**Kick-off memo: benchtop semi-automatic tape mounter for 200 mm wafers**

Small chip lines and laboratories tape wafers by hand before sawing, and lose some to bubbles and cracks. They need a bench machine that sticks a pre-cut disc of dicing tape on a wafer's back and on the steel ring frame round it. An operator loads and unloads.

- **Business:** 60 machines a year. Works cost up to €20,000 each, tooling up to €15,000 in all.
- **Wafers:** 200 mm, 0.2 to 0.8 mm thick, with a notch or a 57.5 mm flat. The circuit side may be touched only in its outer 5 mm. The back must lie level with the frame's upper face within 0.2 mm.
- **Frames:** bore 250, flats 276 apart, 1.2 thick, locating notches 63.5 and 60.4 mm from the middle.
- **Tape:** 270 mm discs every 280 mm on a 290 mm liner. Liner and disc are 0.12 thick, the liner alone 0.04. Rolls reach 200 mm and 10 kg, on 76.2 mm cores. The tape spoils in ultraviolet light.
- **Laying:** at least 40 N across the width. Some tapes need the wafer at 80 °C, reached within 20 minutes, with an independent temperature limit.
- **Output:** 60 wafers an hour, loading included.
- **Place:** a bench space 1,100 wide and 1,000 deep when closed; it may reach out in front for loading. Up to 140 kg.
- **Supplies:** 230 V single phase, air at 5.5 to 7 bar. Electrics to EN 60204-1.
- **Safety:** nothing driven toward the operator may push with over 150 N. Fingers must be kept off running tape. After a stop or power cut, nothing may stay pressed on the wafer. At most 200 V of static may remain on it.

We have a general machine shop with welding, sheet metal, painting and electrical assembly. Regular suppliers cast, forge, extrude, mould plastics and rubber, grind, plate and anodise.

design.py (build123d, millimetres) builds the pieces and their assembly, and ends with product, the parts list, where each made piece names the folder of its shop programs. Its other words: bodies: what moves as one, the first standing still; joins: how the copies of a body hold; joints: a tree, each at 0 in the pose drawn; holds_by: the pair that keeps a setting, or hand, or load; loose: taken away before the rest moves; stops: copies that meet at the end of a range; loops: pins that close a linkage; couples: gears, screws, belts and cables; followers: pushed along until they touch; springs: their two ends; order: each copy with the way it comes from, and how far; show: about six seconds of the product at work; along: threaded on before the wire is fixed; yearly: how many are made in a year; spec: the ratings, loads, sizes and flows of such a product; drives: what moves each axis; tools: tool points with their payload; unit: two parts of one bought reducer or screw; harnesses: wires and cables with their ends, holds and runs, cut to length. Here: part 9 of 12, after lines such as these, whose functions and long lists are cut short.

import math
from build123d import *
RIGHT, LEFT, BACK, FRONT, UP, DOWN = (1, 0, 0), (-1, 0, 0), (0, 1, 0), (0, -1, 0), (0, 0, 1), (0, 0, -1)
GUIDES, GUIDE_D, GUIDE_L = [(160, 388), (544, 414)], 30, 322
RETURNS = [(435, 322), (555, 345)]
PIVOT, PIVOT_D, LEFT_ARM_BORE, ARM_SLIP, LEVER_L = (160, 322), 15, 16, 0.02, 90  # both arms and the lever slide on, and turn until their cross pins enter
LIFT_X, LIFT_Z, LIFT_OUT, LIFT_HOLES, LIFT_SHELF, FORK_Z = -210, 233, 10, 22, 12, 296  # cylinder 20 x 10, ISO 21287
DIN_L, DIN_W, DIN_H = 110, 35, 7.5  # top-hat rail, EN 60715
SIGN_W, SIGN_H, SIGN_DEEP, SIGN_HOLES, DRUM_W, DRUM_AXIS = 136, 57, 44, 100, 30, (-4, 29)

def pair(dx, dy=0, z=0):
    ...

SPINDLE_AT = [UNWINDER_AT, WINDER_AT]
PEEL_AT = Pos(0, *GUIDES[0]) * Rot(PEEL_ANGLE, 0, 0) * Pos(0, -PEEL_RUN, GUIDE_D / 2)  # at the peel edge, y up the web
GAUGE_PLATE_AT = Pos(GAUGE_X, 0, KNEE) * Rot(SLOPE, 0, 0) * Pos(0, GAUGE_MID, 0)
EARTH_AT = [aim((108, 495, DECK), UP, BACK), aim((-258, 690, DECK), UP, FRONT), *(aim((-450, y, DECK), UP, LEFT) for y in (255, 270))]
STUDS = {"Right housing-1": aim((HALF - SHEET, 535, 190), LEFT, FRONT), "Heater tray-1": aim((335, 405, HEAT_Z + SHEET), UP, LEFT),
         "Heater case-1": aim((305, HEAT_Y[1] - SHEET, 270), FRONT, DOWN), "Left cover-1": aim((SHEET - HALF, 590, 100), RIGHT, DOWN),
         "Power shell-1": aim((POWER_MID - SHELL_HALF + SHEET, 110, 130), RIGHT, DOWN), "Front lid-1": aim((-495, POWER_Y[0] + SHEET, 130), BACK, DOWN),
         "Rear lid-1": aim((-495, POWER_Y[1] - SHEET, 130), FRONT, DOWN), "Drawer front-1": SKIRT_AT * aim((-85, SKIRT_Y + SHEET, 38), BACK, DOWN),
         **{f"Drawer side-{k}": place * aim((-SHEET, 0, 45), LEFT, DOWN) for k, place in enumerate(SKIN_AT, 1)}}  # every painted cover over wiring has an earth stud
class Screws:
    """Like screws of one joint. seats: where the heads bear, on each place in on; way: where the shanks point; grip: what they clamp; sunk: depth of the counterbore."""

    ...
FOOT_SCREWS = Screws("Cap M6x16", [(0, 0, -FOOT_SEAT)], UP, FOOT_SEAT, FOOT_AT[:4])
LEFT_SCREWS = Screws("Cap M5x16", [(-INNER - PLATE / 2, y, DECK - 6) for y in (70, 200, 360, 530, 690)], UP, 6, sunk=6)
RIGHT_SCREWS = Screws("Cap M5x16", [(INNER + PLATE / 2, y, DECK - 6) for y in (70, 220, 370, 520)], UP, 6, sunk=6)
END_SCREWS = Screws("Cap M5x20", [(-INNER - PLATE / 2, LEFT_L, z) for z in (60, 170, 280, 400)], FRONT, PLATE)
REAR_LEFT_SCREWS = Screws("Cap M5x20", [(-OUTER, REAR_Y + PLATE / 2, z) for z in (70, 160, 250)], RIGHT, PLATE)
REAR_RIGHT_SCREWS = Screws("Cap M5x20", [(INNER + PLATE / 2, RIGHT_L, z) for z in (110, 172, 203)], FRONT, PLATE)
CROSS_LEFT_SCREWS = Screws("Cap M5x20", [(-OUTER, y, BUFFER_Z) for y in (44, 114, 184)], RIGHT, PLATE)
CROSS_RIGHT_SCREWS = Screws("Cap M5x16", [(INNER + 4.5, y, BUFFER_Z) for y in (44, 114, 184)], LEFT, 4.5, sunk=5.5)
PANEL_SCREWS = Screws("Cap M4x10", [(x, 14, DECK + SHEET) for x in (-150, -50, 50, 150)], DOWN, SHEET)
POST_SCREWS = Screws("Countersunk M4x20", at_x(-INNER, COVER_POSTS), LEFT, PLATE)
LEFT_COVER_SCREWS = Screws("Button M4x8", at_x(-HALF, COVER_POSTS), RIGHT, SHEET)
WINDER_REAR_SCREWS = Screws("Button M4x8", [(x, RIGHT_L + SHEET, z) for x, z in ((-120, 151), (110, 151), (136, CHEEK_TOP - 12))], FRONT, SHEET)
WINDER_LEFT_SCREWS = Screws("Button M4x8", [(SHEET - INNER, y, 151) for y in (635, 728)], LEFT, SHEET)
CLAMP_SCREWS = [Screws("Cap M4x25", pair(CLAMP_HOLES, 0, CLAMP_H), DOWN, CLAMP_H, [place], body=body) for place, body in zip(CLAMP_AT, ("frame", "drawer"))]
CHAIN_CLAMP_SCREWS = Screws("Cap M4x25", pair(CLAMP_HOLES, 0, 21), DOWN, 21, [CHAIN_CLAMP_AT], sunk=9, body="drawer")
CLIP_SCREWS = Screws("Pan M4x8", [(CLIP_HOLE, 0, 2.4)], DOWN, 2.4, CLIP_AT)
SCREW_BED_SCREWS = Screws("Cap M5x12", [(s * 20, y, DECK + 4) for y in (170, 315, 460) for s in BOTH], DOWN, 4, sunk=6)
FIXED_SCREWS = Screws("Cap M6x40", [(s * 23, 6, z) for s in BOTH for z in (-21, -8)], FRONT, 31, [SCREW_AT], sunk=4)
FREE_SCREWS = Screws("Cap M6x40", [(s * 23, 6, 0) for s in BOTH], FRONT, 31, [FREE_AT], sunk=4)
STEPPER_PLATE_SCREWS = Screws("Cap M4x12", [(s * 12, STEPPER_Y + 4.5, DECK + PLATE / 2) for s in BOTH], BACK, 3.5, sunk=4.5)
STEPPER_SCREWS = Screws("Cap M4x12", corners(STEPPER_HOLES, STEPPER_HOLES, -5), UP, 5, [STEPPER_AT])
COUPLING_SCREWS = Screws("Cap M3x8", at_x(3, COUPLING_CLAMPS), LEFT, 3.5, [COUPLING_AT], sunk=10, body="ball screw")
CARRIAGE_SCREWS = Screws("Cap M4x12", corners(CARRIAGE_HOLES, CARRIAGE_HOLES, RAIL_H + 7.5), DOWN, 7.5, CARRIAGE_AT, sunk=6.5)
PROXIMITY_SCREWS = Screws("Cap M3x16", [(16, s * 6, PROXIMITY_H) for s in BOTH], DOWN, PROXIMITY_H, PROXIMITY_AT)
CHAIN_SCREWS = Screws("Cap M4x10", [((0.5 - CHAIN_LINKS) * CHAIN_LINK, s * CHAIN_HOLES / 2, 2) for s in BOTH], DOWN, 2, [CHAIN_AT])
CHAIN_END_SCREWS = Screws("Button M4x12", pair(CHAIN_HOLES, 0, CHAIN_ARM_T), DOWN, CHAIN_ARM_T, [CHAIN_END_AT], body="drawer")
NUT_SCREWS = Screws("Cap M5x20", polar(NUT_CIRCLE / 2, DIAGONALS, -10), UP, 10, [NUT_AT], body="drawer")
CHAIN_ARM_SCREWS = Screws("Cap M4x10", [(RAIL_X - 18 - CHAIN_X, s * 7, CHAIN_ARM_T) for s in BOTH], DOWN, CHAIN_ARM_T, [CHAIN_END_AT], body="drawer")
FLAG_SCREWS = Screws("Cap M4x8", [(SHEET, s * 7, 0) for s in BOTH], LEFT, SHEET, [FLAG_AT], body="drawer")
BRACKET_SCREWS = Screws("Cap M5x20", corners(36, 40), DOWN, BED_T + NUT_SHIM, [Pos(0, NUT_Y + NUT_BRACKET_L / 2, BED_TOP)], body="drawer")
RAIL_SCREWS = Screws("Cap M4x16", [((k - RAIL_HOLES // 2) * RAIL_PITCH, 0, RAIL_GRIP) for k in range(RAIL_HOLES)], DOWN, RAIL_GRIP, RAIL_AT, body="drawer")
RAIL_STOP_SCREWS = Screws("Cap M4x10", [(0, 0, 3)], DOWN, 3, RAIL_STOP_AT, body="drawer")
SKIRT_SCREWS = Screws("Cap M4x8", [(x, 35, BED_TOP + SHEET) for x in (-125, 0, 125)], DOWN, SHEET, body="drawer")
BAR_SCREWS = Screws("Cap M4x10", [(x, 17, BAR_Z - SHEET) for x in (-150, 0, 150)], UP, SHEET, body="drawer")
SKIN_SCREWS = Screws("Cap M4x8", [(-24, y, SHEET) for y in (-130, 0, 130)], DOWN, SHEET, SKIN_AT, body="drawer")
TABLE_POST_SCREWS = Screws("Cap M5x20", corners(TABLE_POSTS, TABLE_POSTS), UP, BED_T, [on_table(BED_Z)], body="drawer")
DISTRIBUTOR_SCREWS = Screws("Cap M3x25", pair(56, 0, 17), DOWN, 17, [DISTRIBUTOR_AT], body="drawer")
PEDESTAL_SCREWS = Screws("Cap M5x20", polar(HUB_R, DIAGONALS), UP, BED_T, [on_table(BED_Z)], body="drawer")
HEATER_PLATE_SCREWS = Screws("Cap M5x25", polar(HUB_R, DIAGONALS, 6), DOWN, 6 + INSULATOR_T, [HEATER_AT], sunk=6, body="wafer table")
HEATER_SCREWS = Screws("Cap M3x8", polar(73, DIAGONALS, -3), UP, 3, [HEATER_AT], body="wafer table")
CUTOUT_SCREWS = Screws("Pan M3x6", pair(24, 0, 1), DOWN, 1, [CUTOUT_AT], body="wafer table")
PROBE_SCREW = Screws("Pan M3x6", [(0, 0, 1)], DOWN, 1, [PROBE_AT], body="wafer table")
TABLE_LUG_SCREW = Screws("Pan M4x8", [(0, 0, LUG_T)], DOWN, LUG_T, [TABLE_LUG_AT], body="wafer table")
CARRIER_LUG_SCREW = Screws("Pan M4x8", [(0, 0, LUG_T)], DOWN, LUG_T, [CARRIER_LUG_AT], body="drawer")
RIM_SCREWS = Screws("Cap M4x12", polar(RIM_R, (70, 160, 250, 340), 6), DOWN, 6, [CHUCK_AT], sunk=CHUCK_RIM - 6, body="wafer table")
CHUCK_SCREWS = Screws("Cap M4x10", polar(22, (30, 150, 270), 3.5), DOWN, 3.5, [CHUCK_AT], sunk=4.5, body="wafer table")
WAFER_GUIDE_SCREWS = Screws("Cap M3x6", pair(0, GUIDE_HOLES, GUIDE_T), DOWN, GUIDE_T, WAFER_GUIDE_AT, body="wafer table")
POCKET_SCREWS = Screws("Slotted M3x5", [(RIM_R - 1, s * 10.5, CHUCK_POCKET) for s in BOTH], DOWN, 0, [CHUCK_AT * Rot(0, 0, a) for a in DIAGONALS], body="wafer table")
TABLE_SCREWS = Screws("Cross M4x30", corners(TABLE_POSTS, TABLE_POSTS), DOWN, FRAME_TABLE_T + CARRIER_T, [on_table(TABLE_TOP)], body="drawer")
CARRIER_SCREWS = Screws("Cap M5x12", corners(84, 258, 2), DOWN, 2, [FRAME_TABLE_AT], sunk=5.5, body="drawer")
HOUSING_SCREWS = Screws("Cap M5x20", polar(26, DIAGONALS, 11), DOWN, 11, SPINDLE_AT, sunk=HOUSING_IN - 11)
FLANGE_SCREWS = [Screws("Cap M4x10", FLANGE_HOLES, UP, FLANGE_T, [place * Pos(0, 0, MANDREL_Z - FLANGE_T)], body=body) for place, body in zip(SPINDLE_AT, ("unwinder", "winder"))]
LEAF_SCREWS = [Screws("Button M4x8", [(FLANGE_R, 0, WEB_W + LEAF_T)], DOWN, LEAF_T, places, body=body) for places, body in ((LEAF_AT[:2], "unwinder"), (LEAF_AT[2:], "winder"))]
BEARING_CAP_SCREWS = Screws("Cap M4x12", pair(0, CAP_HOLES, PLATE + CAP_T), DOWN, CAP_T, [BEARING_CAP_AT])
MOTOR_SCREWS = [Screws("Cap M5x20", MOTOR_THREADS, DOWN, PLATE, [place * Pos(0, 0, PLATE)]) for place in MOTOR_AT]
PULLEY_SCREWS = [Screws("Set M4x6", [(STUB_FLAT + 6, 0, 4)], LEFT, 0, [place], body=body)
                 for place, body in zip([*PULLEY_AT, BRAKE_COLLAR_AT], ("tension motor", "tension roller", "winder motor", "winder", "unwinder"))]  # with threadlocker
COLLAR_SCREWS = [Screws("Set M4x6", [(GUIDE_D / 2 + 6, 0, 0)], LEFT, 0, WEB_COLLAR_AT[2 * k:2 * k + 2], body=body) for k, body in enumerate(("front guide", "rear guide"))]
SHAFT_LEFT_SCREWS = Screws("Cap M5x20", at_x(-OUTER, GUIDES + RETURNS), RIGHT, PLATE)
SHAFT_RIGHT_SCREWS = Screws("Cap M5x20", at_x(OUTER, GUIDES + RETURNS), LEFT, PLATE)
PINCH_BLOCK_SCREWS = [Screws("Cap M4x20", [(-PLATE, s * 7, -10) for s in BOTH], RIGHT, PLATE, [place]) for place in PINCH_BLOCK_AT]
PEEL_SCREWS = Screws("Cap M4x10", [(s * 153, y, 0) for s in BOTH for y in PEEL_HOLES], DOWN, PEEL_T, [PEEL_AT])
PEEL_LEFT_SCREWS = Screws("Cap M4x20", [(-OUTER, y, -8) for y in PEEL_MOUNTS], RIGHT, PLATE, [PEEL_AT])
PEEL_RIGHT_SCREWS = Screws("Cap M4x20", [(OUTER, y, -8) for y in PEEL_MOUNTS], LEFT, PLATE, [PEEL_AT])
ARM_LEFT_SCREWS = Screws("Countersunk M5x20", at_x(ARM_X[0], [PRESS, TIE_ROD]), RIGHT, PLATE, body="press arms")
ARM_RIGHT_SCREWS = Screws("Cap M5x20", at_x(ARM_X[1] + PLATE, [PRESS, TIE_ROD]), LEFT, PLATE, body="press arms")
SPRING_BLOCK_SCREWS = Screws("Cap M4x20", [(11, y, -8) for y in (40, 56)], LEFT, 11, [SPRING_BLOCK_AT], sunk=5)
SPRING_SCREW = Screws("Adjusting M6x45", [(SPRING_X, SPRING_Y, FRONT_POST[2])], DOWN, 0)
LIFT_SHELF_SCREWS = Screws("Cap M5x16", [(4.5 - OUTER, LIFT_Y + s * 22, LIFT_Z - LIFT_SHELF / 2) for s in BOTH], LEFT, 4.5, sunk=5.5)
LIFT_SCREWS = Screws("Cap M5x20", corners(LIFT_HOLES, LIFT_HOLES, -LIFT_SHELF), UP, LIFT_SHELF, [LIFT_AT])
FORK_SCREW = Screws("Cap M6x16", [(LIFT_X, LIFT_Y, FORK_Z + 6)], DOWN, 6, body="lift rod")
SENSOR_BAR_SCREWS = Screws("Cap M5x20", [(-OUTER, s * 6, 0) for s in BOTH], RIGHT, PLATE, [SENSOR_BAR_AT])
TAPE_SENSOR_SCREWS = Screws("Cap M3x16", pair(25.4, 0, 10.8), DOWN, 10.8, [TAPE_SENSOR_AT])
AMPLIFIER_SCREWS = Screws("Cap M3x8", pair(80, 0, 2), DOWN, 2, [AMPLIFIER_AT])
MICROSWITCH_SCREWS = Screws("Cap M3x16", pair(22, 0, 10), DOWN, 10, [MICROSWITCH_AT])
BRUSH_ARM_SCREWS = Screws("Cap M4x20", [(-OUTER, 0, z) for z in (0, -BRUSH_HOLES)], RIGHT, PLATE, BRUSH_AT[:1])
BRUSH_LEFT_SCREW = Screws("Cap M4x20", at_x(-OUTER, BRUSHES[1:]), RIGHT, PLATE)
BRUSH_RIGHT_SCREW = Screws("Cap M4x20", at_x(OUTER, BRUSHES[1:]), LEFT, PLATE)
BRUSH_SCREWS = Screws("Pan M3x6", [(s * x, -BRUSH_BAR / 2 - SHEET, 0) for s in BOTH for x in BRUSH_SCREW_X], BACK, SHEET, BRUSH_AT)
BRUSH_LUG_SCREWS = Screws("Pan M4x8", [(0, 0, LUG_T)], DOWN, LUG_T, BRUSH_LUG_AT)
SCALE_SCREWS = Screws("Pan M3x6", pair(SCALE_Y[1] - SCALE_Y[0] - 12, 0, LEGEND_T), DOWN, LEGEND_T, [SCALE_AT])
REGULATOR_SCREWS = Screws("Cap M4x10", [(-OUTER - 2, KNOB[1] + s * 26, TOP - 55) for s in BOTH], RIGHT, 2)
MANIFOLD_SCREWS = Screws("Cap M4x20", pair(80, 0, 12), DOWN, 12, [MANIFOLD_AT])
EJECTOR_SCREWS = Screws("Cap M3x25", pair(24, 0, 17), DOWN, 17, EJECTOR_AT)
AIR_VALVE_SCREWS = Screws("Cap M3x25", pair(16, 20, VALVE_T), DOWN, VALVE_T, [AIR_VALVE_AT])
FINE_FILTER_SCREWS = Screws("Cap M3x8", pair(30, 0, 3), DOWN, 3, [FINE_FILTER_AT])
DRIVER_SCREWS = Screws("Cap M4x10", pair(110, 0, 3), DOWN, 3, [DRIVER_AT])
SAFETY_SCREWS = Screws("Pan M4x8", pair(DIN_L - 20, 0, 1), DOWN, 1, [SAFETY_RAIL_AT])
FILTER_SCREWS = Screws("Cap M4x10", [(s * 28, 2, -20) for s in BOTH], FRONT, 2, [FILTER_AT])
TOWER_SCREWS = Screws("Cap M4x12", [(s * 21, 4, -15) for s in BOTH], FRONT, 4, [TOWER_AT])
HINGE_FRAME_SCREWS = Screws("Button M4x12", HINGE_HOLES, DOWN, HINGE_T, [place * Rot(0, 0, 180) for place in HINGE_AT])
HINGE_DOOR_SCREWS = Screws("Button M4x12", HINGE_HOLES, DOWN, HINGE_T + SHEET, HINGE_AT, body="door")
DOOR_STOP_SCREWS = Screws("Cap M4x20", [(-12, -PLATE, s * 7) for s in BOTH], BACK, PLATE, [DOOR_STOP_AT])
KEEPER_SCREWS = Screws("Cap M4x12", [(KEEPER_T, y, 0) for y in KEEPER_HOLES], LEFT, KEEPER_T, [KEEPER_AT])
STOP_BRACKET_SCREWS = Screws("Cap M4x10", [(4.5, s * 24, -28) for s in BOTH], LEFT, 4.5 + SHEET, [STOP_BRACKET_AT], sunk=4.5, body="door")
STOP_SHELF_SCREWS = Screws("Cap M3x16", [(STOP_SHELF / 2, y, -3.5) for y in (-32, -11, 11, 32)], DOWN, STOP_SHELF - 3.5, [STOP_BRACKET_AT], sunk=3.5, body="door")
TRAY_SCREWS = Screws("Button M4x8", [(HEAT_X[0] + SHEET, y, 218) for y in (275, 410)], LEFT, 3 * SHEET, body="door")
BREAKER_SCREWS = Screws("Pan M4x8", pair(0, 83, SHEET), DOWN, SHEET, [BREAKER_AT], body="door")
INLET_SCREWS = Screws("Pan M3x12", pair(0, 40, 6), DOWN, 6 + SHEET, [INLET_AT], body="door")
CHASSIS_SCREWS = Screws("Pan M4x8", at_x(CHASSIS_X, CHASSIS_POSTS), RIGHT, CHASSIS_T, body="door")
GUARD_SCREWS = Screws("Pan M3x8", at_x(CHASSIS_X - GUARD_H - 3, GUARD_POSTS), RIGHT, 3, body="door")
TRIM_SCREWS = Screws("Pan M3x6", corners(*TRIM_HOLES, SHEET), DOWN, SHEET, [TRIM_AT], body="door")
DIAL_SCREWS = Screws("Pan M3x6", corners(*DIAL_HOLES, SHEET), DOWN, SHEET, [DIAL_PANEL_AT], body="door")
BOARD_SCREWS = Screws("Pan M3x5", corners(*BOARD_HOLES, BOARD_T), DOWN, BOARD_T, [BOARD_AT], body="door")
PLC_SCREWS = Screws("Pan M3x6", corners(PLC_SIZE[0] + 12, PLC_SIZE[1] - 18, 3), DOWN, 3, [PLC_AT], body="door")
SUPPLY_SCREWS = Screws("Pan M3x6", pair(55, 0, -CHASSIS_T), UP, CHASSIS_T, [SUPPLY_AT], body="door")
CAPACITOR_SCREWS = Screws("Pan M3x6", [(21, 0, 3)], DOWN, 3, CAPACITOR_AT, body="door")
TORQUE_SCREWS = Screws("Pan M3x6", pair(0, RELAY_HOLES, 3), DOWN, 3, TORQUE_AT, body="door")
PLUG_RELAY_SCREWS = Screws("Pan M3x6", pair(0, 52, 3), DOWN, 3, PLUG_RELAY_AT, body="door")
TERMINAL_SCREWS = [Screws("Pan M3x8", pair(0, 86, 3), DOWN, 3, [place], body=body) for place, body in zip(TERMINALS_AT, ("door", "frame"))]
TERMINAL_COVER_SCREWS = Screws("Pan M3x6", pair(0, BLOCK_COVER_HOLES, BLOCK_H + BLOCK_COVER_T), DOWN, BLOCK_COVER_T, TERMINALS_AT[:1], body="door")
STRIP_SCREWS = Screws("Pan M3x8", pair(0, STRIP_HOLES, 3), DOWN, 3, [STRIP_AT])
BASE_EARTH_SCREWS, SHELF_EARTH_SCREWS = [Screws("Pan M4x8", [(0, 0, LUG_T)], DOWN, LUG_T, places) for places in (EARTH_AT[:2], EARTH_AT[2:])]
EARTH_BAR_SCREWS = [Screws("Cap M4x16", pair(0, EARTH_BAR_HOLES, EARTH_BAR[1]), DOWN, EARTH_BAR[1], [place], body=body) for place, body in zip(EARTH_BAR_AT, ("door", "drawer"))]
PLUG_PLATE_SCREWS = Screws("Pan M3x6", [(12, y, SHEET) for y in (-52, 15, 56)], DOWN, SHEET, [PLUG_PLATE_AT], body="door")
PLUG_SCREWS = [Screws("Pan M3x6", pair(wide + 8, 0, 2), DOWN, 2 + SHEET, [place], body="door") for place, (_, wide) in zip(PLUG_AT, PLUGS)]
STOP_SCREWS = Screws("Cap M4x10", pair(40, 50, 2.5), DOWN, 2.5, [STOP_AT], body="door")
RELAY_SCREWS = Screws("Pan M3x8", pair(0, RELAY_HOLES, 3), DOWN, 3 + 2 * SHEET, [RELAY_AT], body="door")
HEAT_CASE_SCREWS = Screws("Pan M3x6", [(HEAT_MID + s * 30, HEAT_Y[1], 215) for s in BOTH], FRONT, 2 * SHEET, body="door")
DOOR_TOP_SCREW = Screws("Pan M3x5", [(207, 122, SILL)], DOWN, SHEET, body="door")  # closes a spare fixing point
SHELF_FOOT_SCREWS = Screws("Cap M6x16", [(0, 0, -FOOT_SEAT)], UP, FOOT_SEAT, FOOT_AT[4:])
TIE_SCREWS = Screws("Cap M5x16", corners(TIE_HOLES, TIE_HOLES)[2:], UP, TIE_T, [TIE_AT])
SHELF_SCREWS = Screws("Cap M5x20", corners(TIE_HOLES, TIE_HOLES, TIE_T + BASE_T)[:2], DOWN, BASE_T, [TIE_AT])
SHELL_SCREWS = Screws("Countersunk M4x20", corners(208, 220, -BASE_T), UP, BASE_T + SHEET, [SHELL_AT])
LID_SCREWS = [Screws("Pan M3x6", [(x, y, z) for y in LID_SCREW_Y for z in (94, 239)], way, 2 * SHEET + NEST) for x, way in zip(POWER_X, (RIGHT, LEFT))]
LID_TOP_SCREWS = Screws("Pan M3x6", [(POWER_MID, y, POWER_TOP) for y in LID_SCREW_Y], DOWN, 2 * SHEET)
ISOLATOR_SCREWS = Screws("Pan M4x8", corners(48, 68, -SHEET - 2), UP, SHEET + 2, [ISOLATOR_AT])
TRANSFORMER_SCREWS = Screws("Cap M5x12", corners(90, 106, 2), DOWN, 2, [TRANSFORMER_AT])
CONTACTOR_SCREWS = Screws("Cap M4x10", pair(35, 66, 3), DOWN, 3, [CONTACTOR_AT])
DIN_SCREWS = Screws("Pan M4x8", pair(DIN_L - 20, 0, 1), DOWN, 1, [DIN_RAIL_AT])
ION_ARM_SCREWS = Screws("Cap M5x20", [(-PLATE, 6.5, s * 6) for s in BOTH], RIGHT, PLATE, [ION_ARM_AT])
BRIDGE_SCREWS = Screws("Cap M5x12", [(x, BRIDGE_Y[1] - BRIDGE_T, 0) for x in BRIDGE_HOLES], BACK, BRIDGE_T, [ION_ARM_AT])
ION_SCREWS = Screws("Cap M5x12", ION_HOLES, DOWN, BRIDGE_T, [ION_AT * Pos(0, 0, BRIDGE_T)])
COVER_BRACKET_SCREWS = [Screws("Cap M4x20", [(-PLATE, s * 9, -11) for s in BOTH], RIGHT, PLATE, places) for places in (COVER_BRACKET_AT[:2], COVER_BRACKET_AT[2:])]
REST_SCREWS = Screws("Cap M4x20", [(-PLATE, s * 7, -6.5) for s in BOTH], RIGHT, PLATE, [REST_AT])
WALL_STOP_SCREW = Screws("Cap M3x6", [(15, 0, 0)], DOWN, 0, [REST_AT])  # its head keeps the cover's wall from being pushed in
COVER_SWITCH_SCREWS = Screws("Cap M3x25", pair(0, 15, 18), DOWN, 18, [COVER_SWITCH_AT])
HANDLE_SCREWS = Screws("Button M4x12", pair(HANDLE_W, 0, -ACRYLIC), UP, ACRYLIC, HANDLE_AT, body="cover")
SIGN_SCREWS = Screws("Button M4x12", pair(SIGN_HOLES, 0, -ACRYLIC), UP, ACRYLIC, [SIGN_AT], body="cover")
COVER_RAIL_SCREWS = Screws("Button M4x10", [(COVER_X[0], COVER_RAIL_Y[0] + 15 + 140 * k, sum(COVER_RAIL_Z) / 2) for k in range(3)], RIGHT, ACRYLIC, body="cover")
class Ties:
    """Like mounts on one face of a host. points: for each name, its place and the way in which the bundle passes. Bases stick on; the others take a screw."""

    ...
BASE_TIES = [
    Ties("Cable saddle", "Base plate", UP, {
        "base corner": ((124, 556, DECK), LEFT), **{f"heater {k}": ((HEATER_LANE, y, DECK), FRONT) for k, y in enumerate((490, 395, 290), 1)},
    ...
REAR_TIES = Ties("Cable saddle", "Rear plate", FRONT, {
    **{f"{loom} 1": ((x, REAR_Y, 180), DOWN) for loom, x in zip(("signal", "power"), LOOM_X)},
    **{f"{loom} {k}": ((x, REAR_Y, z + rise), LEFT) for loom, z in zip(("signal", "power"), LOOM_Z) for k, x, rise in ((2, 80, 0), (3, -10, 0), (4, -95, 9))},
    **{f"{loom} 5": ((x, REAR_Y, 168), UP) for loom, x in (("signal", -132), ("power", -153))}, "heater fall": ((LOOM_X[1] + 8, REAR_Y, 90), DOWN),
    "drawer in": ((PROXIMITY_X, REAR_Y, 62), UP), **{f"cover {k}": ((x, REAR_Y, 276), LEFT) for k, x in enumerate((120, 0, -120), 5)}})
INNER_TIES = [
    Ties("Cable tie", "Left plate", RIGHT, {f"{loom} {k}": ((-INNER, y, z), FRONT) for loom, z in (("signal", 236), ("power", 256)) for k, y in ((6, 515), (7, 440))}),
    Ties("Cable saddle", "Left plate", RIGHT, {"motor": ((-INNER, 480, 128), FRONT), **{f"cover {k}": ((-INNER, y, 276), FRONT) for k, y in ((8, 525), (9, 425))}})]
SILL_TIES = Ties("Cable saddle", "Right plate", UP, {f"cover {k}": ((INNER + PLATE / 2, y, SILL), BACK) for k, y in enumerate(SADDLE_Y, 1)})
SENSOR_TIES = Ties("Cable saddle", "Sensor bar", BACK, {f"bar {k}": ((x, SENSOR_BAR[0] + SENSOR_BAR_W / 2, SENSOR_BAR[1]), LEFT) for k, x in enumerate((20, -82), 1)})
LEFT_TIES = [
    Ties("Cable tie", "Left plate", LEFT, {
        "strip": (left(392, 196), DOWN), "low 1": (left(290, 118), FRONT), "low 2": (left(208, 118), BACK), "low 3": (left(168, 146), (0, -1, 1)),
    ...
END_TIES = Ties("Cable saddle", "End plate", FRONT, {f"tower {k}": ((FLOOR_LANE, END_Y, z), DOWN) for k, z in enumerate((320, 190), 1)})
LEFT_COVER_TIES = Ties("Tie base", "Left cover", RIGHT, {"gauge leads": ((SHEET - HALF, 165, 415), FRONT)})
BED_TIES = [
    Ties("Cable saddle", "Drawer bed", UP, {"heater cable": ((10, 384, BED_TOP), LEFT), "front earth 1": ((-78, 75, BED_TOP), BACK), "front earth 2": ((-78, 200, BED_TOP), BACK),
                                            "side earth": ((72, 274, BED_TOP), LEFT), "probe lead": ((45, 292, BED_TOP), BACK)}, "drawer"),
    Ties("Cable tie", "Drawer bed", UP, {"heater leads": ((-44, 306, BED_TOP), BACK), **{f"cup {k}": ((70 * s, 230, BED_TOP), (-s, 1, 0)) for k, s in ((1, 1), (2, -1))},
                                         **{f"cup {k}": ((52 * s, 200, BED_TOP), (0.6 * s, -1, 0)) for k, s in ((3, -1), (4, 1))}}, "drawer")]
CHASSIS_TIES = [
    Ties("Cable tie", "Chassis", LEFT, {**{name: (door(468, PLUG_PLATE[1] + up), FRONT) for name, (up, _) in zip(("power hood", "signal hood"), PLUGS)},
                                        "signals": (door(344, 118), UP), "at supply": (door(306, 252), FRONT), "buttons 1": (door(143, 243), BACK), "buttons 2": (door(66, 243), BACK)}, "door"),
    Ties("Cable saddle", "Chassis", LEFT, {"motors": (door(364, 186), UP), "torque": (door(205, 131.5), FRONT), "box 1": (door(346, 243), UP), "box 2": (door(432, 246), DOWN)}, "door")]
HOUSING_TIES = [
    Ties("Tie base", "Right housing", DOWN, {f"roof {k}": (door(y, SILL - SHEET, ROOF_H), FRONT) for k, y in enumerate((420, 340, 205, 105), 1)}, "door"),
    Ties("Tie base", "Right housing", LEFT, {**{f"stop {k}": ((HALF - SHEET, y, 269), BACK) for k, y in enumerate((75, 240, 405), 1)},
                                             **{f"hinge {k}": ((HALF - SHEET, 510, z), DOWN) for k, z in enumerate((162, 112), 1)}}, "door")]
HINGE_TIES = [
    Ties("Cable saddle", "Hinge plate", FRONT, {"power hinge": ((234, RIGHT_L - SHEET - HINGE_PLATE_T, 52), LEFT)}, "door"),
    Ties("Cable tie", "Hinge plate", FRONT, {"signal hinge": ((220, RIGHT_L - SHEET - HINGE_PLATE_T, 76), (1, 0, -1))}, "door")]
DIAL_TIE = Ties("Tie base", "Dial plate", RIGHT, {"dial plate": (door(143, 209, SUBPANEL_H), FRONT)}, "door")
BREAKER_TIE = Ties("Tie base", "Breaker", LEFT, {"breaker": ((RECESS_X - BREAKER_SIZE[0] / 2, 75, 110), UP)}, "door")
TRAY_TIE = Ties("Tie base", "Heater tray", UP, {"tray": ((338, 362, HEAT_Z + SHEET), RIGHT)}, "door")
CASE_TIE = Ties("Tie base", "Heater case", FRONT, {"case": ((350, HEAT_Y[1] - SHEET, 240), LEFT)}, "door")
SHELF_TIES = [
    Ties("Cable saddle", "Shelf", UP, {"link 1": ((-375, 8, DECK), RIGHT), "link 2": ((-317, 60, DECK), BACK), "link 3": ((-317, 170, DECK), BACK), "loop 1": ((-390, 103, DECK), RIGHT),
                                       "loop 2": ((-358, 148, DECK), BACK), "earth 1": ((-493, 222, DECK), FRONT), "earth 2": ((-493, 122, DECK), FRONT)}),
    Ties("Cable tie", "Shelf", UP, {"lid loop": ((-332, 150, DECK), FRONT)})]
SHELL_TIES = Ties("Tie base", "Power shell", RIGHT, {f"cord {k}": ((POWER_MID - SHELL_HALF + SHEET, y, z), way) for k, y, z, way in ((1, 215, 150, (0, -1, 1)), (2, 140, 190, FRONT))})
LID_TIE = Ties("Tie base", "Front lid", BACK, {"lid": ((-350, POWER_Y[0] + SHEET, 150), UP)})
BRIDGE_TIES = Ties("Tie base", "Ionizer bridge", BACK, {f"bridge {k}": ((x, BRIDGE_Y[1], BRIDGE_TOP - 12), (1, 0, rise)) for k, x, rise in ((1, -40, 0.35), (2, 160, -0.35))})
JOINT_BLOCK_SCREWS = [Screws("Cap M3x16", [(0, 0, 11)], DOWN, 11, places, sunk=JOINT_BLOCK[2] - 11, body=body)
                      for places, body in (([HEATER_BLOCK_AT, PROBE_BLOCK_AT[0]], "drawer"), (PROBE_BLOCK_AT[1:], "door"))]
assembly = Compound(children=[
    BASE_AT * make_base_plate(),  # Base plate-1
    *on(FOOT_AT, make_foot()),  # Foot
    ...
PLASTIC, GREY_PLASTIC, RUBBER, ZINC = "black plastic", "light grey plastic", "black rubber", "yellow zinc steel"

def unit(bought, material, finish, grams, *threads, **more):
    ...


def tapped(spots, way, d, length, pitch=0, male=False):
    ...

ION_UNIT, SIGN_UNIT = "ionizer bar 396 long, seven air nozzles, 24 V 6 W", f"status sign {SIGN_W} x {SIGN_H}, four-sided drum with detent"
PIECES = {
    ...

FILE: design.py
    "Cover switch": unit("coded magnetic safety switch, two separate contacts, 24 V 1 A", "PBT", PLASTIC, 8),
    "Switch actuator": unit("coded magnet for a safety switch, range 5 mm", "ABS", PLASTIC, 6),
    "Status sign": unit(SIGN_UNIT, "ABS", "white plastic", 90, tapped(pair(SIGN_HOLES), UP, 4, 7), inside=PLASTIC),
    "Status drum": unit(SIGN_UNIT, "ABS", "#10c060 plastic", 30),
}


# ---- Bodies, joins and order of assembly
def one(*names):
    return [f"{name}-1" for name in names]


def some(name, *numbers):
    return [f"{name}-{k}" for k in numbers]


def first(count, *names):
    return [f"{name}-{k + 1}" for name in names for k in range(count)]


def inner(number, *copies):
    return some(f"Inner ring {number}", *copies)


def outer(number, *copies):
    return some(f"Outer ring {number}", *copies)


def joined(how, copies, hosts):
    """Each copy to its host; a single host takes them all."""
    return [[copy, hosts[k * len(hosts) // len(copies)], how] for k, copy in enumerate(copies)]


IDLERS = {"front guide": GUIDES[0], "rear guide": GUIDES[1], "front return": RETURNS[0], "rear return": RETURNS[1]}
TOGGLE_ON = {"tension range": "door", "mains frequency": "door", "sounder": "frame"}
TUBES = [*first(2, "Guide roller", "Return roller"), "Press core-1"]
SIDE_PLATES, LENSES = one("Left plate", "Right plate"), ["Red lens-1", "Green lens-1", "Green lens-2", "Amber lens-1", "Green lens-3"]
BOARD_NUTS = some("Small clinch nut", 21, 22, 23, 24)
BODIES = {
    "frame": one("Base plate"),
    "drawer": [*one("Drawer bed", "Ball nut", "Nut bracket", "Nut shim", "Chain arm", "Sensor flag", "Drawer front", "Drawer bar", "Table carrier", "Frame table", "Vacuum distributor", "Pedestal",
                    "Table pin", "Table spring", "Chain end", "Grease nipple"),
               *first(2, "Rail", "Rail stop", "Drawer side", "Frame pin"), *first(4, "Table post", "Cup fitting", "Suction cup", "Pot magnet", "Elbow"), "Cable clamp-2",
               *one("Chain clamp", "Heater terminal", "Thermocouple terminal"), "Earth bar-2", *some("Earth stud", 8, 9, 10), *some("Earth nut", 8, 9, 10), *some("Earth lug", 12, 13, 14, 18)],
    "wafer table": [*one("Table sleeve", "Insulator", "Heater plate", "Ring heater", "Thermal cut-out", "Thermocouple", "Inner table seal", "Outer table seal", "Wafer table", "Seat ring",
                         "Centre collar"), *first(4, "Wafer guide"), *first(3, "Metal elbow"), "Earth lug-17"],
    "height screw": one("Centre bolt"),
    "ball screw": one("Ball screw", "Fixed support bearing", "Free support bearing", "Coupling", "Stepper shaft", "Lock nut", "Circlip"),
    "press arms": [*one("Pivot shaft", "Pivot spacer", "Press shaft", "Tie rod", "Long spacer", "Lift lever", "Spring pin", "Press arm", "Right press arm"), *first(3, "Cross pin"), "Short spacer-5",
                   *inner(6902, 1, 2), *inner(6901, 9, 10)],
    "press roller": [*one("Press core", "Press rubber"), *outer(6901, 9, 10)],
    "lift rod": one("Lift rod", "Lift fork", "Fork pin"),
    "unwinder": [*one("Spindle", "E-clip", "Mandrel", "Roll flange", "Brake disc", "Brake spring", "Brake collar", "Tape roll"), *first(2, "Mandrel hub", "Grip leaf"), *inner(6002, 1, 2)],
    "winder": ["Spindle-2", "E-clip-2", "Mandrel-2", "Pulley-4", *one("Liner flange", "Take-up core"), *some("Mandrel hub", 3, 4), *some("Grip leaf", 3, 4), *inner(6002, 3, 4)],
    "winder motor": ["Winder motor shaft-1", "Pulley-3"],
    "tension roller": [*one("Tension core", "Tension rubber"), "Pulley-2", *inner(6901, 11, 12)],
    "tension motor": one("Torque motor shaft", "Pulley"),
    "pinch roller": ["Pinch roller-1", *outer(6800, 1, 2)],
    **{name: [TUBES[k], *outer(6901, 2 * k + 1, 2 * k + 2), *first(4, "Web collar")[2 * k:2 * k + 2]] for k, name in enumerate(IDLERS)},
    "door": [*one("Right housing", "Hinge plate", "Recess box", "Breaker", "Rocker switch", "Button plate", "Mains inlet", "Cord connector", "Air coupler", "Coupler nut", "Chassis", "Guard", "Trimmer plate",
                  "Trimmer board", "Dial plate", "Potentiometer", "Dial nut", "Controller", "Power supply", "Terminal block", "Terminal cover", "Earth bar", "Plug plate", "Motor connector", "Signal connector",
                  "Motor socket", "Signal socket", "Coupler elbow", "Stop bracket", "Stop shelf", "Stop base", "Stop lid", "Stop collar", "Heater hanger", "Heater tray", "Heater case",
                  "Temperature controller", "Temperature display", "Temperature controller clip", "Thumbwheel switch", "Solid state relay", "Stop grommet", "Box grommet", "Chassis grommet", "Door lock"),
             "Thermocouple terminal-2", *first(3, "Earth stud", "Earth nut"), *some("Earth lug", 5, 6, 7), *first(10, "Small clinch nut"),
             *first(2, "Door leaf", "Toggle switch", "Toggle nut", "Motor capacitor", "Relay", "Torque controller", "Heater cheek"), *first(4, "Weld standoff", "Guard standoff", "Board standoff", "Stop lid screw"),
             *first(5, "Push button", "Button nut"), "Button nut-6", *LENSES, *first(6, "Trimmer", "Trimmer rotor"), *first(8, "Panel standoff"), *first(4, "Clinch nut"), *BOARD_NUTS, "Small clinch nut-25"],
    "stop button": one("Stop head"),
    "door lock": one("Lock cam"),
    "tension dial": one("Tension dial"),
    **{name: some("Toggle lever", k) for k, name in enumerate(TOGGLE_ON, 1)},
    "tape feeler": one("Tape feeler"),
    "isolator": one("Isolator handle"),
    "regulator": one("Regulator knob"),
    "cover": [*one("Hood", "Left wall", "Right wall", "Winder shield", "Cover rail", "Status sign", "Switch actuator"), *first(2, "Handle"), *first(3, "Cover lug")],
    "status drum": one("Status drum"),
}
for fixing in Screws.every + Ties.every:
    BODIES[fixing.body] += fixing.names

JOINS = [
    *joined("press", some("Frame dowel", 1, 3, 9), one("Base plate")),
    *joined("press", some("Frame dowel", 2, 4, 10), [*SIDE_PLATES, "Screw bed-1"]),
    *joined("press", some("Frame dowel", 5, 6, 7, 8), SIDE_PLATES),
    ["Loom gland-1", "Right plate-1", "snap"],
    ["Chassis grommet-1", "Chassis-1", "snap"],
    *[[copy, t.host, "glue"] for t in Ties.every if not t.screws for copy in t.names],  # acrylic foam adhesive, on a degreased face
    *joined("snap", [*first(2, "Harness gland", "Wire grommet"), "Sensor grommet-1"], one("Left plate")),
    *joined("snap", first(2, "End grommet"), one("End plate")),
    *joined("snap", one("Stop grommet", "Box grommet"), one("Right housing")),
    *joined("weld", first(len(STUDS), "Earth stud"), list(STUDS)),  # capacitor discharge
    ["Circlip-1", "Ball screw-1", "snap"],
    *joined("press", one("Fixed support bearing", "Free support bearing"), one("Ball screw")),  # push fits, kept on by the lock nut and the circlip
    *joined("clamp", one("Ball screw", "Stepper shaft"), one("Coupling")),
    *joined("press", first(2, "Frame pin"), one("Frame table")),
    *joined("glue", first(4, "Pot magnet"), one("Frame table")),
    ["Catch magnet-1", "Right plate-1", "glue"],
    ["Seat ring-1", "Wafer table-1", "glue"],  # RTV silicone on primer
    *joined("press", first(4, "Outer ring 6002"), first(2, "Spindle housing")),
    *joined("press", first(4, "Inner ring 6002"), first(2, "Spindle")),
    *joined("press", first(4, "Mandrel hub"), first(2, "Spindle")),
    *joined("press", first(4, "Mandrel hub"), first(2, "Mandrel")),
    *joined("snap", first(2, "E-clip"), first(2, "Spindle")),
    *joined("clamp", first(4, "Grip leaf"), one("Tape roll", "Take-up core")),
    ["Brake felt-1", "Spindle housing-1", "glue"],
    *joined("press", first(10, "Outer ring 6901"), TUBES),
    *joined("press", inner(6901, 11, 12), one("Tension core")),
    *joined("press", outer(6800, 1, 2), one("Pinch roller")),
    *joined("press", outer(6902, 1, 2), SIDE_PLATES),
    *joined("press", inner(6902, 1, 2), one("Pivot shaft")),
    *joined("overmould", one("Press rubber", "Tension rubber"), one("Press core", "Tension core")),  # vulcanised on the primed cores
    *joined("press", first(3, "Cross pin"), one("Pivot shaft")),
    ["Spring pin-1", "Right press arm-1", "press"],
    ["Table pin-1", "Pedestal-1", "press"],
    ["Fork pin-1", "Lift fork-1", "press"],
    ["Gauge plate-1", "Left cover-1", "glue"],
    *joined("clamp", first(3, "Pressure switch clip"), first(3, "Pressure switch")),
    *joined("weld", [*first(4, "Weld standoff"), *one("Recess box", "Hinge plate")], one("Right housing")),
    *joined("press", first(8, "Clinch nut"), one(*["Right housing"] * 2, "Power shell", "Power side")),
    *joined("press", first(10, "Small clinch nut"), one("Right housing", "Plug plate", "Plug plate", "Heater hanger", "Heater tray")),
    *joined("press", first(18, "Small clinch nut")[10:], one("Power shell", "Power side")),
    *joined("press", some("Small clinch nut", 19, 20), one("Power shell")),
    *joined("press", BOARD_NUTS, one("Trimmer plate")),
    ["Small clinch nut-25", "Right housing-1", "press"],
    ["Power side-1", "Power shell-1", "weld"],  # TIG, stitched
    *joined("clamp", first(4, "End stop"), first(2, "DIN rail")),
    ["Rocker switch-1", "Recess box-1", "snap"],
    *joined("press", one("Cord connector", "Motor connector", "Signal connector"), one("Mains inlet", "Motor socket", "Signal socket")),  # plugged in, and held by their contacts
    *joined("solder", first(6, "Trimmer"), one("Trimmer board")),
    *joined("weld", first(2, "Heater cheek"), one("Heater case")),
    ["Temperature controller clip-1", "Temperature controller-1", "clamp"],
    ["Thumbwheel switch-1", "Heater case-1", "snap"],
    *joined("press", first(3, "Cover pin"), first(3, "Cover bracket")),
    *joined("glue", one("Left wall", "Right wall", "Winder shield", "Switch actuator"), one("Hood")),
    ["Winder shield-1", "Right wall-1", "glue"],
    *joined("glue", first(3, "Cover lug"), one("Left wall", "Left wall", "Right wall")),
]


def along(place, way=UP):
    """One of a place's own directions, in the machine's frame."""
    return [round(v, 6) for v in (place * Pos(way)).position - place.position]


def put(copies, way=None, travel=40):
    return {"put": [copies] if isinstance(copies, str) else copies, **({"from": list(way), "travel": travel} if way else {})}


def fasten(*sets):
    return [put(s.names, along(s.places[0]), s.length + s.sunk + 1) for s in sets]

def mount(*sets, beyond=()):
    """Tie mounts and their screws; beyond: the rest of their way out of a housing."""
    return [{"put": names, "path": [[20 * v for v in t.face], *beyond]} for t in sets for names in (t.names, *(s.names for s in t.screws))]


def aside(name, way, travel, *steps):
    """Builds a group on the bench, then fits it."""
    return [{"group": name, "steps": list(steps)}, put(f"@{name}", way, travel)]


def bearing(number, copy, way, travel=20):
    return put(inner(number, copy) + outer(number, copy), way, travel)


def spindle_steps(k, flange):
    """A tube through the empty left seat backs the right bearing's inner ring while the spindle goes in; the left bearing is then pressed by both rings."""
    return [*aside(f"spindle housing {k}", RIGHT, 60, put(f"Spindle housing-{k}"), bearing(6002, 2 * k, RIGHT)),
            put(HOUSING_SCREWS.names[4 * k - 4:4 * k], RIGHT),
            *aside(f"spindle {k}", RIGHT, 100, put(f"Spindle-{k}"), put(f"Mandrel hub-{2 * k - 1}", LEFT, 110), put(f"Mandrel-{k}", RIGHT, 300), put(f"Mandrel hub-{2 * k}", RIGHT),
                   put(flange, LEFT, 100), *fasten(FLANGE_SCREWS[k - 1]), put(some("Grip leaf", 2 * k - 1, 2 * k), RIGHT, 200), *fasten(LEAF_SCREWS[k - 1])),
            bearing(6002, 2 * k - 1, LEFT, 50), put(f"E-clip-{k}", along(SPINDLE_AT[k - 1], LEFT), 25)]


def weld_stud(cover):
    return put(f"Earth stud-{list(STUDS).index(cover) + 1}", along(STUDS[cover]), 15)


def earth(cover):
    """Ring terminal and nut on a cover's stud."""
    k = list(STUDS).index(cover) + 1
    return [put(copy, along(STUDS[cover]), 15) for copy in (f"Earth lug-{len(EARTH_AT) + k}", f"Earth nut-{k}")]


def roller_steps(k, shaft, *covering):
    return [put(TUBES[k - 1]), *covering, bearing(6901, 2 * k - 1, LEFT), put(shaft, RIGHT, 360), bearing(6901, 2 * k, RIGHT, 50), put(f"Short spacer-{k}", LEFT)]


def idler_steps(k, name):
    collars = [put(f"Web collar-{2 * k - 1}", LEFT), put(f"Web collar-{2 * k}", RIGHT), *fasten(COLLAR_SCREWS[k - 1])] if k <= len(GUIDES) else []
    return aside(name, RIGHT, 60, *roller_steps(k, f"Roller shaft-{k}"), *collars)


BASE_STEPS = [
    put("Base plate-1"), put(first(4, "Foot"), DOWN), *fasten(FOOT_SCREWS), put("Tie plate-1", DOWN), *fasten(TIE_SCREWS),
    put("Left plate-1", UP), put(some("Frame dowel", 1, 2), DOWN), *fasten(LEFT_SCREWS), bearing(6902, 1, LEFT),
    put([*first(2, "Harness gland", "Wire grommet"), "Sensor grommet-1"], LEFT), *mount(*INNER_TIES, *LEFT_TIES),
    *[put(one(name, f"{name} shaft"), RIGHT) for name in ("Torque motor", "Winder motor")], *fasten(*MOTOR_SCREWS),
    *aside("screw drive", UP, 100,
           put("Screw bed-1"), put("Stepper plate-1", FRONT), *fasten(STEPPER_PLATE_SCREWS),
           *aside("screw", UP, 60, put(one("Ball screw", "Ball nut")), put("Nut bracket-1", BACK, 90), *fasten(NUT_SCREWS), put(one("Fixed support", "Fixed support bearing"), FRONT, 60),
                  put("Lock nut-1", FRONT), put(one("Free support", "Free support bearing"), BACK), put("Circlip-1", BACK), put("Grease nipple-1", UP, 8), put("Coupling-1", FRONT)),
           *fasten(FIXED_SCREWS, FREE_SCREWS), put(one("Stepper", "Stepper shaft"), FRONT), *fasten(STEPPER_SCREWS, COUPLING_SCREWS)),
    put(some("Frame dowel", 9, 10), DOWN), *fasten(SCREW_BED_SCREWS),
    put(first(2, "Proximity sensor"), UP), *fasten(PROXIMITY_SCREWS), put("Cable clamp-1", UP), *fasten(CLAMP_SCREWS[0]), *mount(*BASE_TIES),
    put("Sensor flag-1", UP, 80), *fasten(FLAG_SCREWS), put(one("Drag chain", "Chain end"), UP), *fasten(CHAIN_SCREWS),
    put("Front panel-1", FRONT), *fasten(PANEL_SCREWS), put(first(2, "Earth lug"), UP), *fasten(BASE_EARTH_SCREWS),
    put(first(4, "Cover post"), LEFT), *fasten(POST_SCREWS),
    *aside("lift", LEFT, 40, put("Lift shelf-1"), put(one("Lift cylinder", "Lift rod"), UP), put(one("Lift check valve", "Silencer"), BACK), *fasten(LIFT_SCREWS),
           put("Lift fork-1", UP), *fasten(FORK_SCREW)), *fasten(LIFT_SHELF_SCREWS),
    *aside("rear plate", UP, 300, put("Rear plate-1"), put("Buffer-2", FRONT), *mount(REAR_TIES), put(["Cover bracket-3", "Door stop-1"], BACK),
           *fasten(COVER_BRACKET_SCREWS[1], DOOR_STOP_SCREWS), put("Buffer-3", RIGHT)),
    *fasten(REAR_LEFT_SCREWS), put("Winder guard-1", BACK, 180), *fasten(WINDER_REAR_SCREWS, WINDER_LEFT_SCREWS),
    *spindle_steps(1, "Roll flange-1"), *spindle_steps(2, "Liner flange-1"),
    *[put(copy, LEFT) for copy in one("Brake felt", "Brake disc", "Brake spring", "Brake collar")], *fasten(PULLEY_SCREWS[4]),
]
DRAWER_STEPS = [
    *aside("drawer", UP, 100,
           put("Drawer bed-1"), put(first(2, "Rail"), DOWN), *fasten(RAIL_SCREWS), put(some("Carriage", 2, 4), FRONT, 220), put(some("Carriage", 1, 3), FRONT, 110),
           put(first(2, "Rail stop"), FRONT), *fasten(RAIL_STOP_SCREWS), put([*first(4, "Table post"), "Pedestal-1", "Vacuum distributor-1", "Cable clamp-2", "Earth bar-2"], UP),
           *fasten(TABLE_POST_SCREWS, PEDESTAL_SCREWS, DISTRIBUTOR_SCREWS, CLAMP_SCREWS[1], EARTH_BAR_SCREWS[1]),
           put(one("Heater terminal", "Thermocouple terminal"), UP), *fasten(JOINT_BLOCK_SCREWS[0]), *mount(*BED_TIES),
           put("Carriage plate-1", DOWN), *fasten(CARRIAGE_SCREWS), put("Buffer-1", BACK)),
    put(some("Frame dowel", 5, 6), LEFT), *fasten(CROSS_LEFT_SCREWS),
    *aside("chain arm", UP, 40, put("Chain arm-1"), put("Chain clamp-1", DOWN), *fasten(CHAIN_CLAMP_SCREWS)), *fasten(CHAIN_ARM_SCREWS, CHAIN_END_SCREWS),
    *[step for k, side in enumerate(first(2, "Drawer side"), 1) for step in aside(f"drawer side {k}", UP, 40, put(side), weld_stud(side), *earth(side))], *fasten(SKIN_SCREWS),
    *aside("drawer front", FRONT, 60, put("Drawer front-1"), weld_stud("Drawer front-1"), *earth("Drawer front-1"), put("Drawer bar-1", UP), *fasten(BAR_SCREWS)), *fasten(SKIRT_SCREWS),
    put(one("Table pin", "Table spring"), UP), put("Table sleeve-1", UP, 60), put("Insulator-1", UP),
    *aside("heater", UP, 80, put("Heater plate-1"), put([*one("Ring heater", "Thermal cut-out", "Thermocouple"), *first(3, "Metal elbow"), "Earth lug-17"], DOWN),
           *fasten(HEATER_SCREWS, CUTOUT_SCREWS, PROBE_SCREW, TABLE_LUG_SCREW)),
    *fasten(HEATER_PLATE_SCREWS), put(one("Inner table seal", "Outer table seal", "Centre collar"), UP), put("Centre bolt-1", UP, 50),
    put("Wafer table-1", UP), put("Seat ring-1", UP), put(first(4, "Wafer guide"), UP), *fasten(RIM_SCREWS, CHUCK_SCREWS, WAFER_GUIDE_SCREWS, POCKET_SCREWS),
    *aside("frame table", UP, 60, put("Table carrier-1"), put(first(4, "Cup fitting", "Suction cup"), UP), put([*first(4, "Elbow"), "Earth lug-18"], DOWN), put("Frame table-1", UP),
           *fasten(CARRIER_LUG_SCREW, CARRIER_SCREWS), put(first(4, "Pot magnet") + first(2, "Frame pin"), UP)),
    *fasten(TABLE_SCREWS),
]
TAPE_STEPS = [
    put(["Scale-1", *some("Earth lug", 15, 16)], RIGHT), *fasten(SCALE_SCREWS, BRUSH_LUG_SCREWS),
    *[step for k, name in enumerate(IDLERS, 1) for step in idler_steps(k, name)], *fasten(SHAFT_LEFT_SCREWS),
    *aside("press arm", RIGHT, 60, *roller_steps(5, "Press shaft-1", put("Press rubber-1", RIGHT, 350)), put("Long spacer-1", RIGHT), put("Press arm-1", LEFT), put("Tie rod-1", RIGHT),
           *fasten(ARM_LEFT_SCREWS), put("Pivot shaft-1", RIGHT, 60), put("Cross pin-1", UP), put("Pivot spacer-1", LEFT, 45)),
    *aside("peel plate", RIGHT, 400, put("Peel support-1"), put("Peel plate-1", along(PEEL_AT)), *fasten(PEEL_SCREWS)), *fasten(PEEL_LEFT_SCREWS),
    *aside("tension roller", RIGHT, 70, put("Tension core-1"), put("Tension rubber-1", RIGHT, 350), bearing(6901, 11, LEFT, 60), bearing(6901, 12, RIGHT)),
    *aside("pinch roller", RIGHT, 60, put("Pinch roller-1"), bearing(6800, 1, LEFT), put("Pinch shaft-1", RIGHT, 350), bearing(6800, 2, RIGHT, 30), put(first(2, "Pinch block"), DOWN),
           put(first(2, "Pinch spring"), UP), put(first(2, "Pinch guide"), UP)), *fasten(PINCH_BLOCK_SCREWS[0]),
    put(one("Brush arm", "Brush bar"), RIGHT), *fasten(BRUSH_ARM_SCREWS, BRUSH_LEFT_SCREW), put(first(2, "Static brush"), FRONT, 10), *fasten(BRUSH_SCREWS),
    *aside("sensor bar", RIGHT, 60, put("Sensor bar-1"), put("Sensor amplifier-1", UP), put(one("Tape end switch", "Tape feeler"), FRONT), *fasten(AMPLIFIER_SCREWS, MICROSWITCH_SCREWS),
           *mount(SENSOR_TIES)),
    *fasten(SENSOR_BAR_SCREWS),
    *aside("tape sensor", RIGHT, 60, put("Sensor rod-1"), put("Sensor block-1", RIGHT), put("Thumb screw-1", UP), put("Tape sensor-1", RIGHT), *fasten(TAPE_SENSOR_SCREWS)), put("T-bolt-1", LEFT),
    *aside("right plate", RIGHT, 60, put("Right plate-1"), bearing(6902, 2, RIGHT), put(["Catch magnet-1", "Cover rest-1", "Lock keeper-1"], RIGHT), *fasten(REST_SCREWS, KEEPER_SCREWS),
           put("Cover switch-1", UP), *mount(SILL_TIES), put(first(2, "Cable clip"), LEFT),
           *fasten(COVER_SWITCH_SCREWS, CLIP_SCREWS, WALL_STOP_SCREW)),
    put(some("Frame dowel", 3, 4), DOWN), put(some("Frame dowel", 7, 8), RIGHT), put("Loom gland-1", RIGHT),
    *fasten(RIGHT_SCREWS, REAR_RIGHT_SCREWS, CROSS_RIGHT_SCREWS, SHAFT_RIGHT_SCREWS, PINCH_BLOCK_SCREWS[1], PEEL_RIGHT_SCREWS, BRUSH_RIGHT_SCREW),
    # Aligning the nut: with drawer and nut run out to the fixed bearing, the gap over the bracket is gauged, its shim goes in through the bed's window, and the screws are tightened there.
    {"put": ["Nut shim-1"], "path": [[0, -75, 0], [0, 0, 45], [0, -72, 0], [0, 0, 300]]}, {"put": BRACKET_SCREWS.names, "path": [[0, 0, 45], [0, -148, 0], [0, 0, 300]]},
    put("Bearing cap-1", RIGHT), *fasten(BEARING_CAP_SCREWS),
    put("Right press arm-1", RIGHT), *fasten(ARM_RIGHT_SCREWS), put(["Cross pin-2", "Spring pin-1"], UP, 30), put("Press spring-1", UP),
    *aside("spring block", UP, 30, put("Spring block-1"), *fasten(SPRING_SCREW), put("Spring lock nut-1", DOWN), put("Spring nut-1", DOWN)), *fasten(SPRING_BLOCK_SCREWS),
    {"put": ["Lift lever-1"], "turn": {"at": [LIFT_X, *PIVOT], "axis": list(LEFT), "angle": 20}, "from": list(LEFT), "travel": 30}, put("Cross pin-3", UP), put("Fork pin-1", LEFT),
    put(first(4, "Pulley"), LEFT), *fasten(*PULLEY_SCREWS[:4]), {"put": one("Tension belt", "Winder belt"), "in_place": "wound"},
]
LEFT_STEPS = [
    put([*one("Valve manifold", "Clean air valve", "Fine filter", "Stepper driver", "Terminal strip"), *first(2, "Ejector")], LEFT), put(one("Regulator", "Regulator knob"), LEFT),
    *fasten(MANIFOLD_SCREWS, AIR_VALVE_SCREWS, FINE_FILTER_SCREWS, DRIVER_SCREWS, EJECTOR_SCREWS, STRIP_SCREWS, REGULATOR_SCREWS),
    *aside("safety relay", LEFT, 100, put("DIN rail-2"), *[put(copy, FRONT, DIN_L) for copy in ("End stop-3", "Safety relay-1", "End stop-4")]), *fasten(SAFETY_SCREWS),
    put(first(2, "Cover bracket"), UP), *fasten(COVER_BRACKET_SCREWS[0]), put(first(3, "Cover pin"), UP, 20), put("Ionizer arm-1", FRONT), *fasten(ION_ARM_SCREWS),
    *aside("end plate", LEFT, 110, put("End plate-1"), *mount(END_TIES)), *fasten(END_SCREWS), put([*first(2, "End grommet"), "Gland-4"], BACK),
    put("Filter regulator-1", BACK), put(one("Tower pole", "Tower lamps"), BACK), *fasten(FILTER_SCREWS, TOWER_SCREWS),
    *aside("ionizer bridge", FRONT, 40, put("Ionizer bridge-1"), *mount(BRIDGE_TIES)), *fasten(BRIDGE_SCREWS),
    *aside("ionizer", DOWN, 40, put("Ionizer bar-1"), put("Ionizer cap-1", RIGHT)), *fasten(ION_SCREWS), put("Throttle elbow-1", RIGHT),
    *aside("left cover", LEFT, 120, put("Left cover-1"), weld_stud("Left cover-1"), *earth("Left cover-1"), *mount(LEFT_COVER_TIES), put("Gauge plate-1", along(GAUGE_PLATE_AT)),
           put(first(3, "Pressure switch", "Pressure display"), along(GAUGE_PLATE_AT)), put(first(3, "Pressure switch clip"), along(GAUGE_PLATE_AT, DOWN))), *fasten(LEFT_COVER_SCREWS),
]

CONTROL_STEPS = [
    put("Chassis-1"), *aside("plug plate", LEFT, 40, put("Plug plate-1"), put(some("Small clinch nut", 3, 4, 5, 6), FRONT)),
    put([*one("Power supply", "Controller", "Terminal block", "Earth bar"), *first(2, "Motor capacitor", "Relay", "Torque controller"), *first(4, "Guard standoff"), *first(8, "Panel standoff")], LEFT),
    *fasten(SUPPLY_SCREWS, PLC_SCREWS, TERMINAL_SCREWS[0], PLUG_PLATE_SCREWS, CAPACITOR_SCREWS, PLUG_RELAY_SCREWS, TORQUE_SCREWS, EARTH_BAR_SCREWS[0]),
    put("Thermocouple terminal-2", LEFT), *fasten(JOINT_BLOCK_SCREWS[1]), put("Chassis grommet-1", LEFT),
    put(one("Motor socket", "Signal socket"), BACK, 25), *fasten(*PLUG_SCREWS), *mount(*CHASSIS_TIES),
    *aside("trimmer plate", LEFT, 40, put("Trimmer plate-1"), put(BOARD_NUTS, RIGHT)), *fasten(TRIM_SCREWS), put(first(4, "Board standoff"), LEFT),
    *aside("trimmer board", LEFT, 20, put("Trimmer board-1"), put(first(6, "Trimmer", "Trimmer rotor"), LEFT)), *fasten(BOARD_SCREWS),
    *aside("dial plate", LEFT, 40, put("Dial plate-1"), *mount(DIAL_TIE), put(["Potentiometer-1", *first(2, "Toggle switch", "Toggle lever")], RIGHT),
           put(["Dial nut-1", *first(2, "Toggle nut")], LEFT),
           put("Tension dial-1", LEFT)), *fasten(DIAL_SCREWS),
]
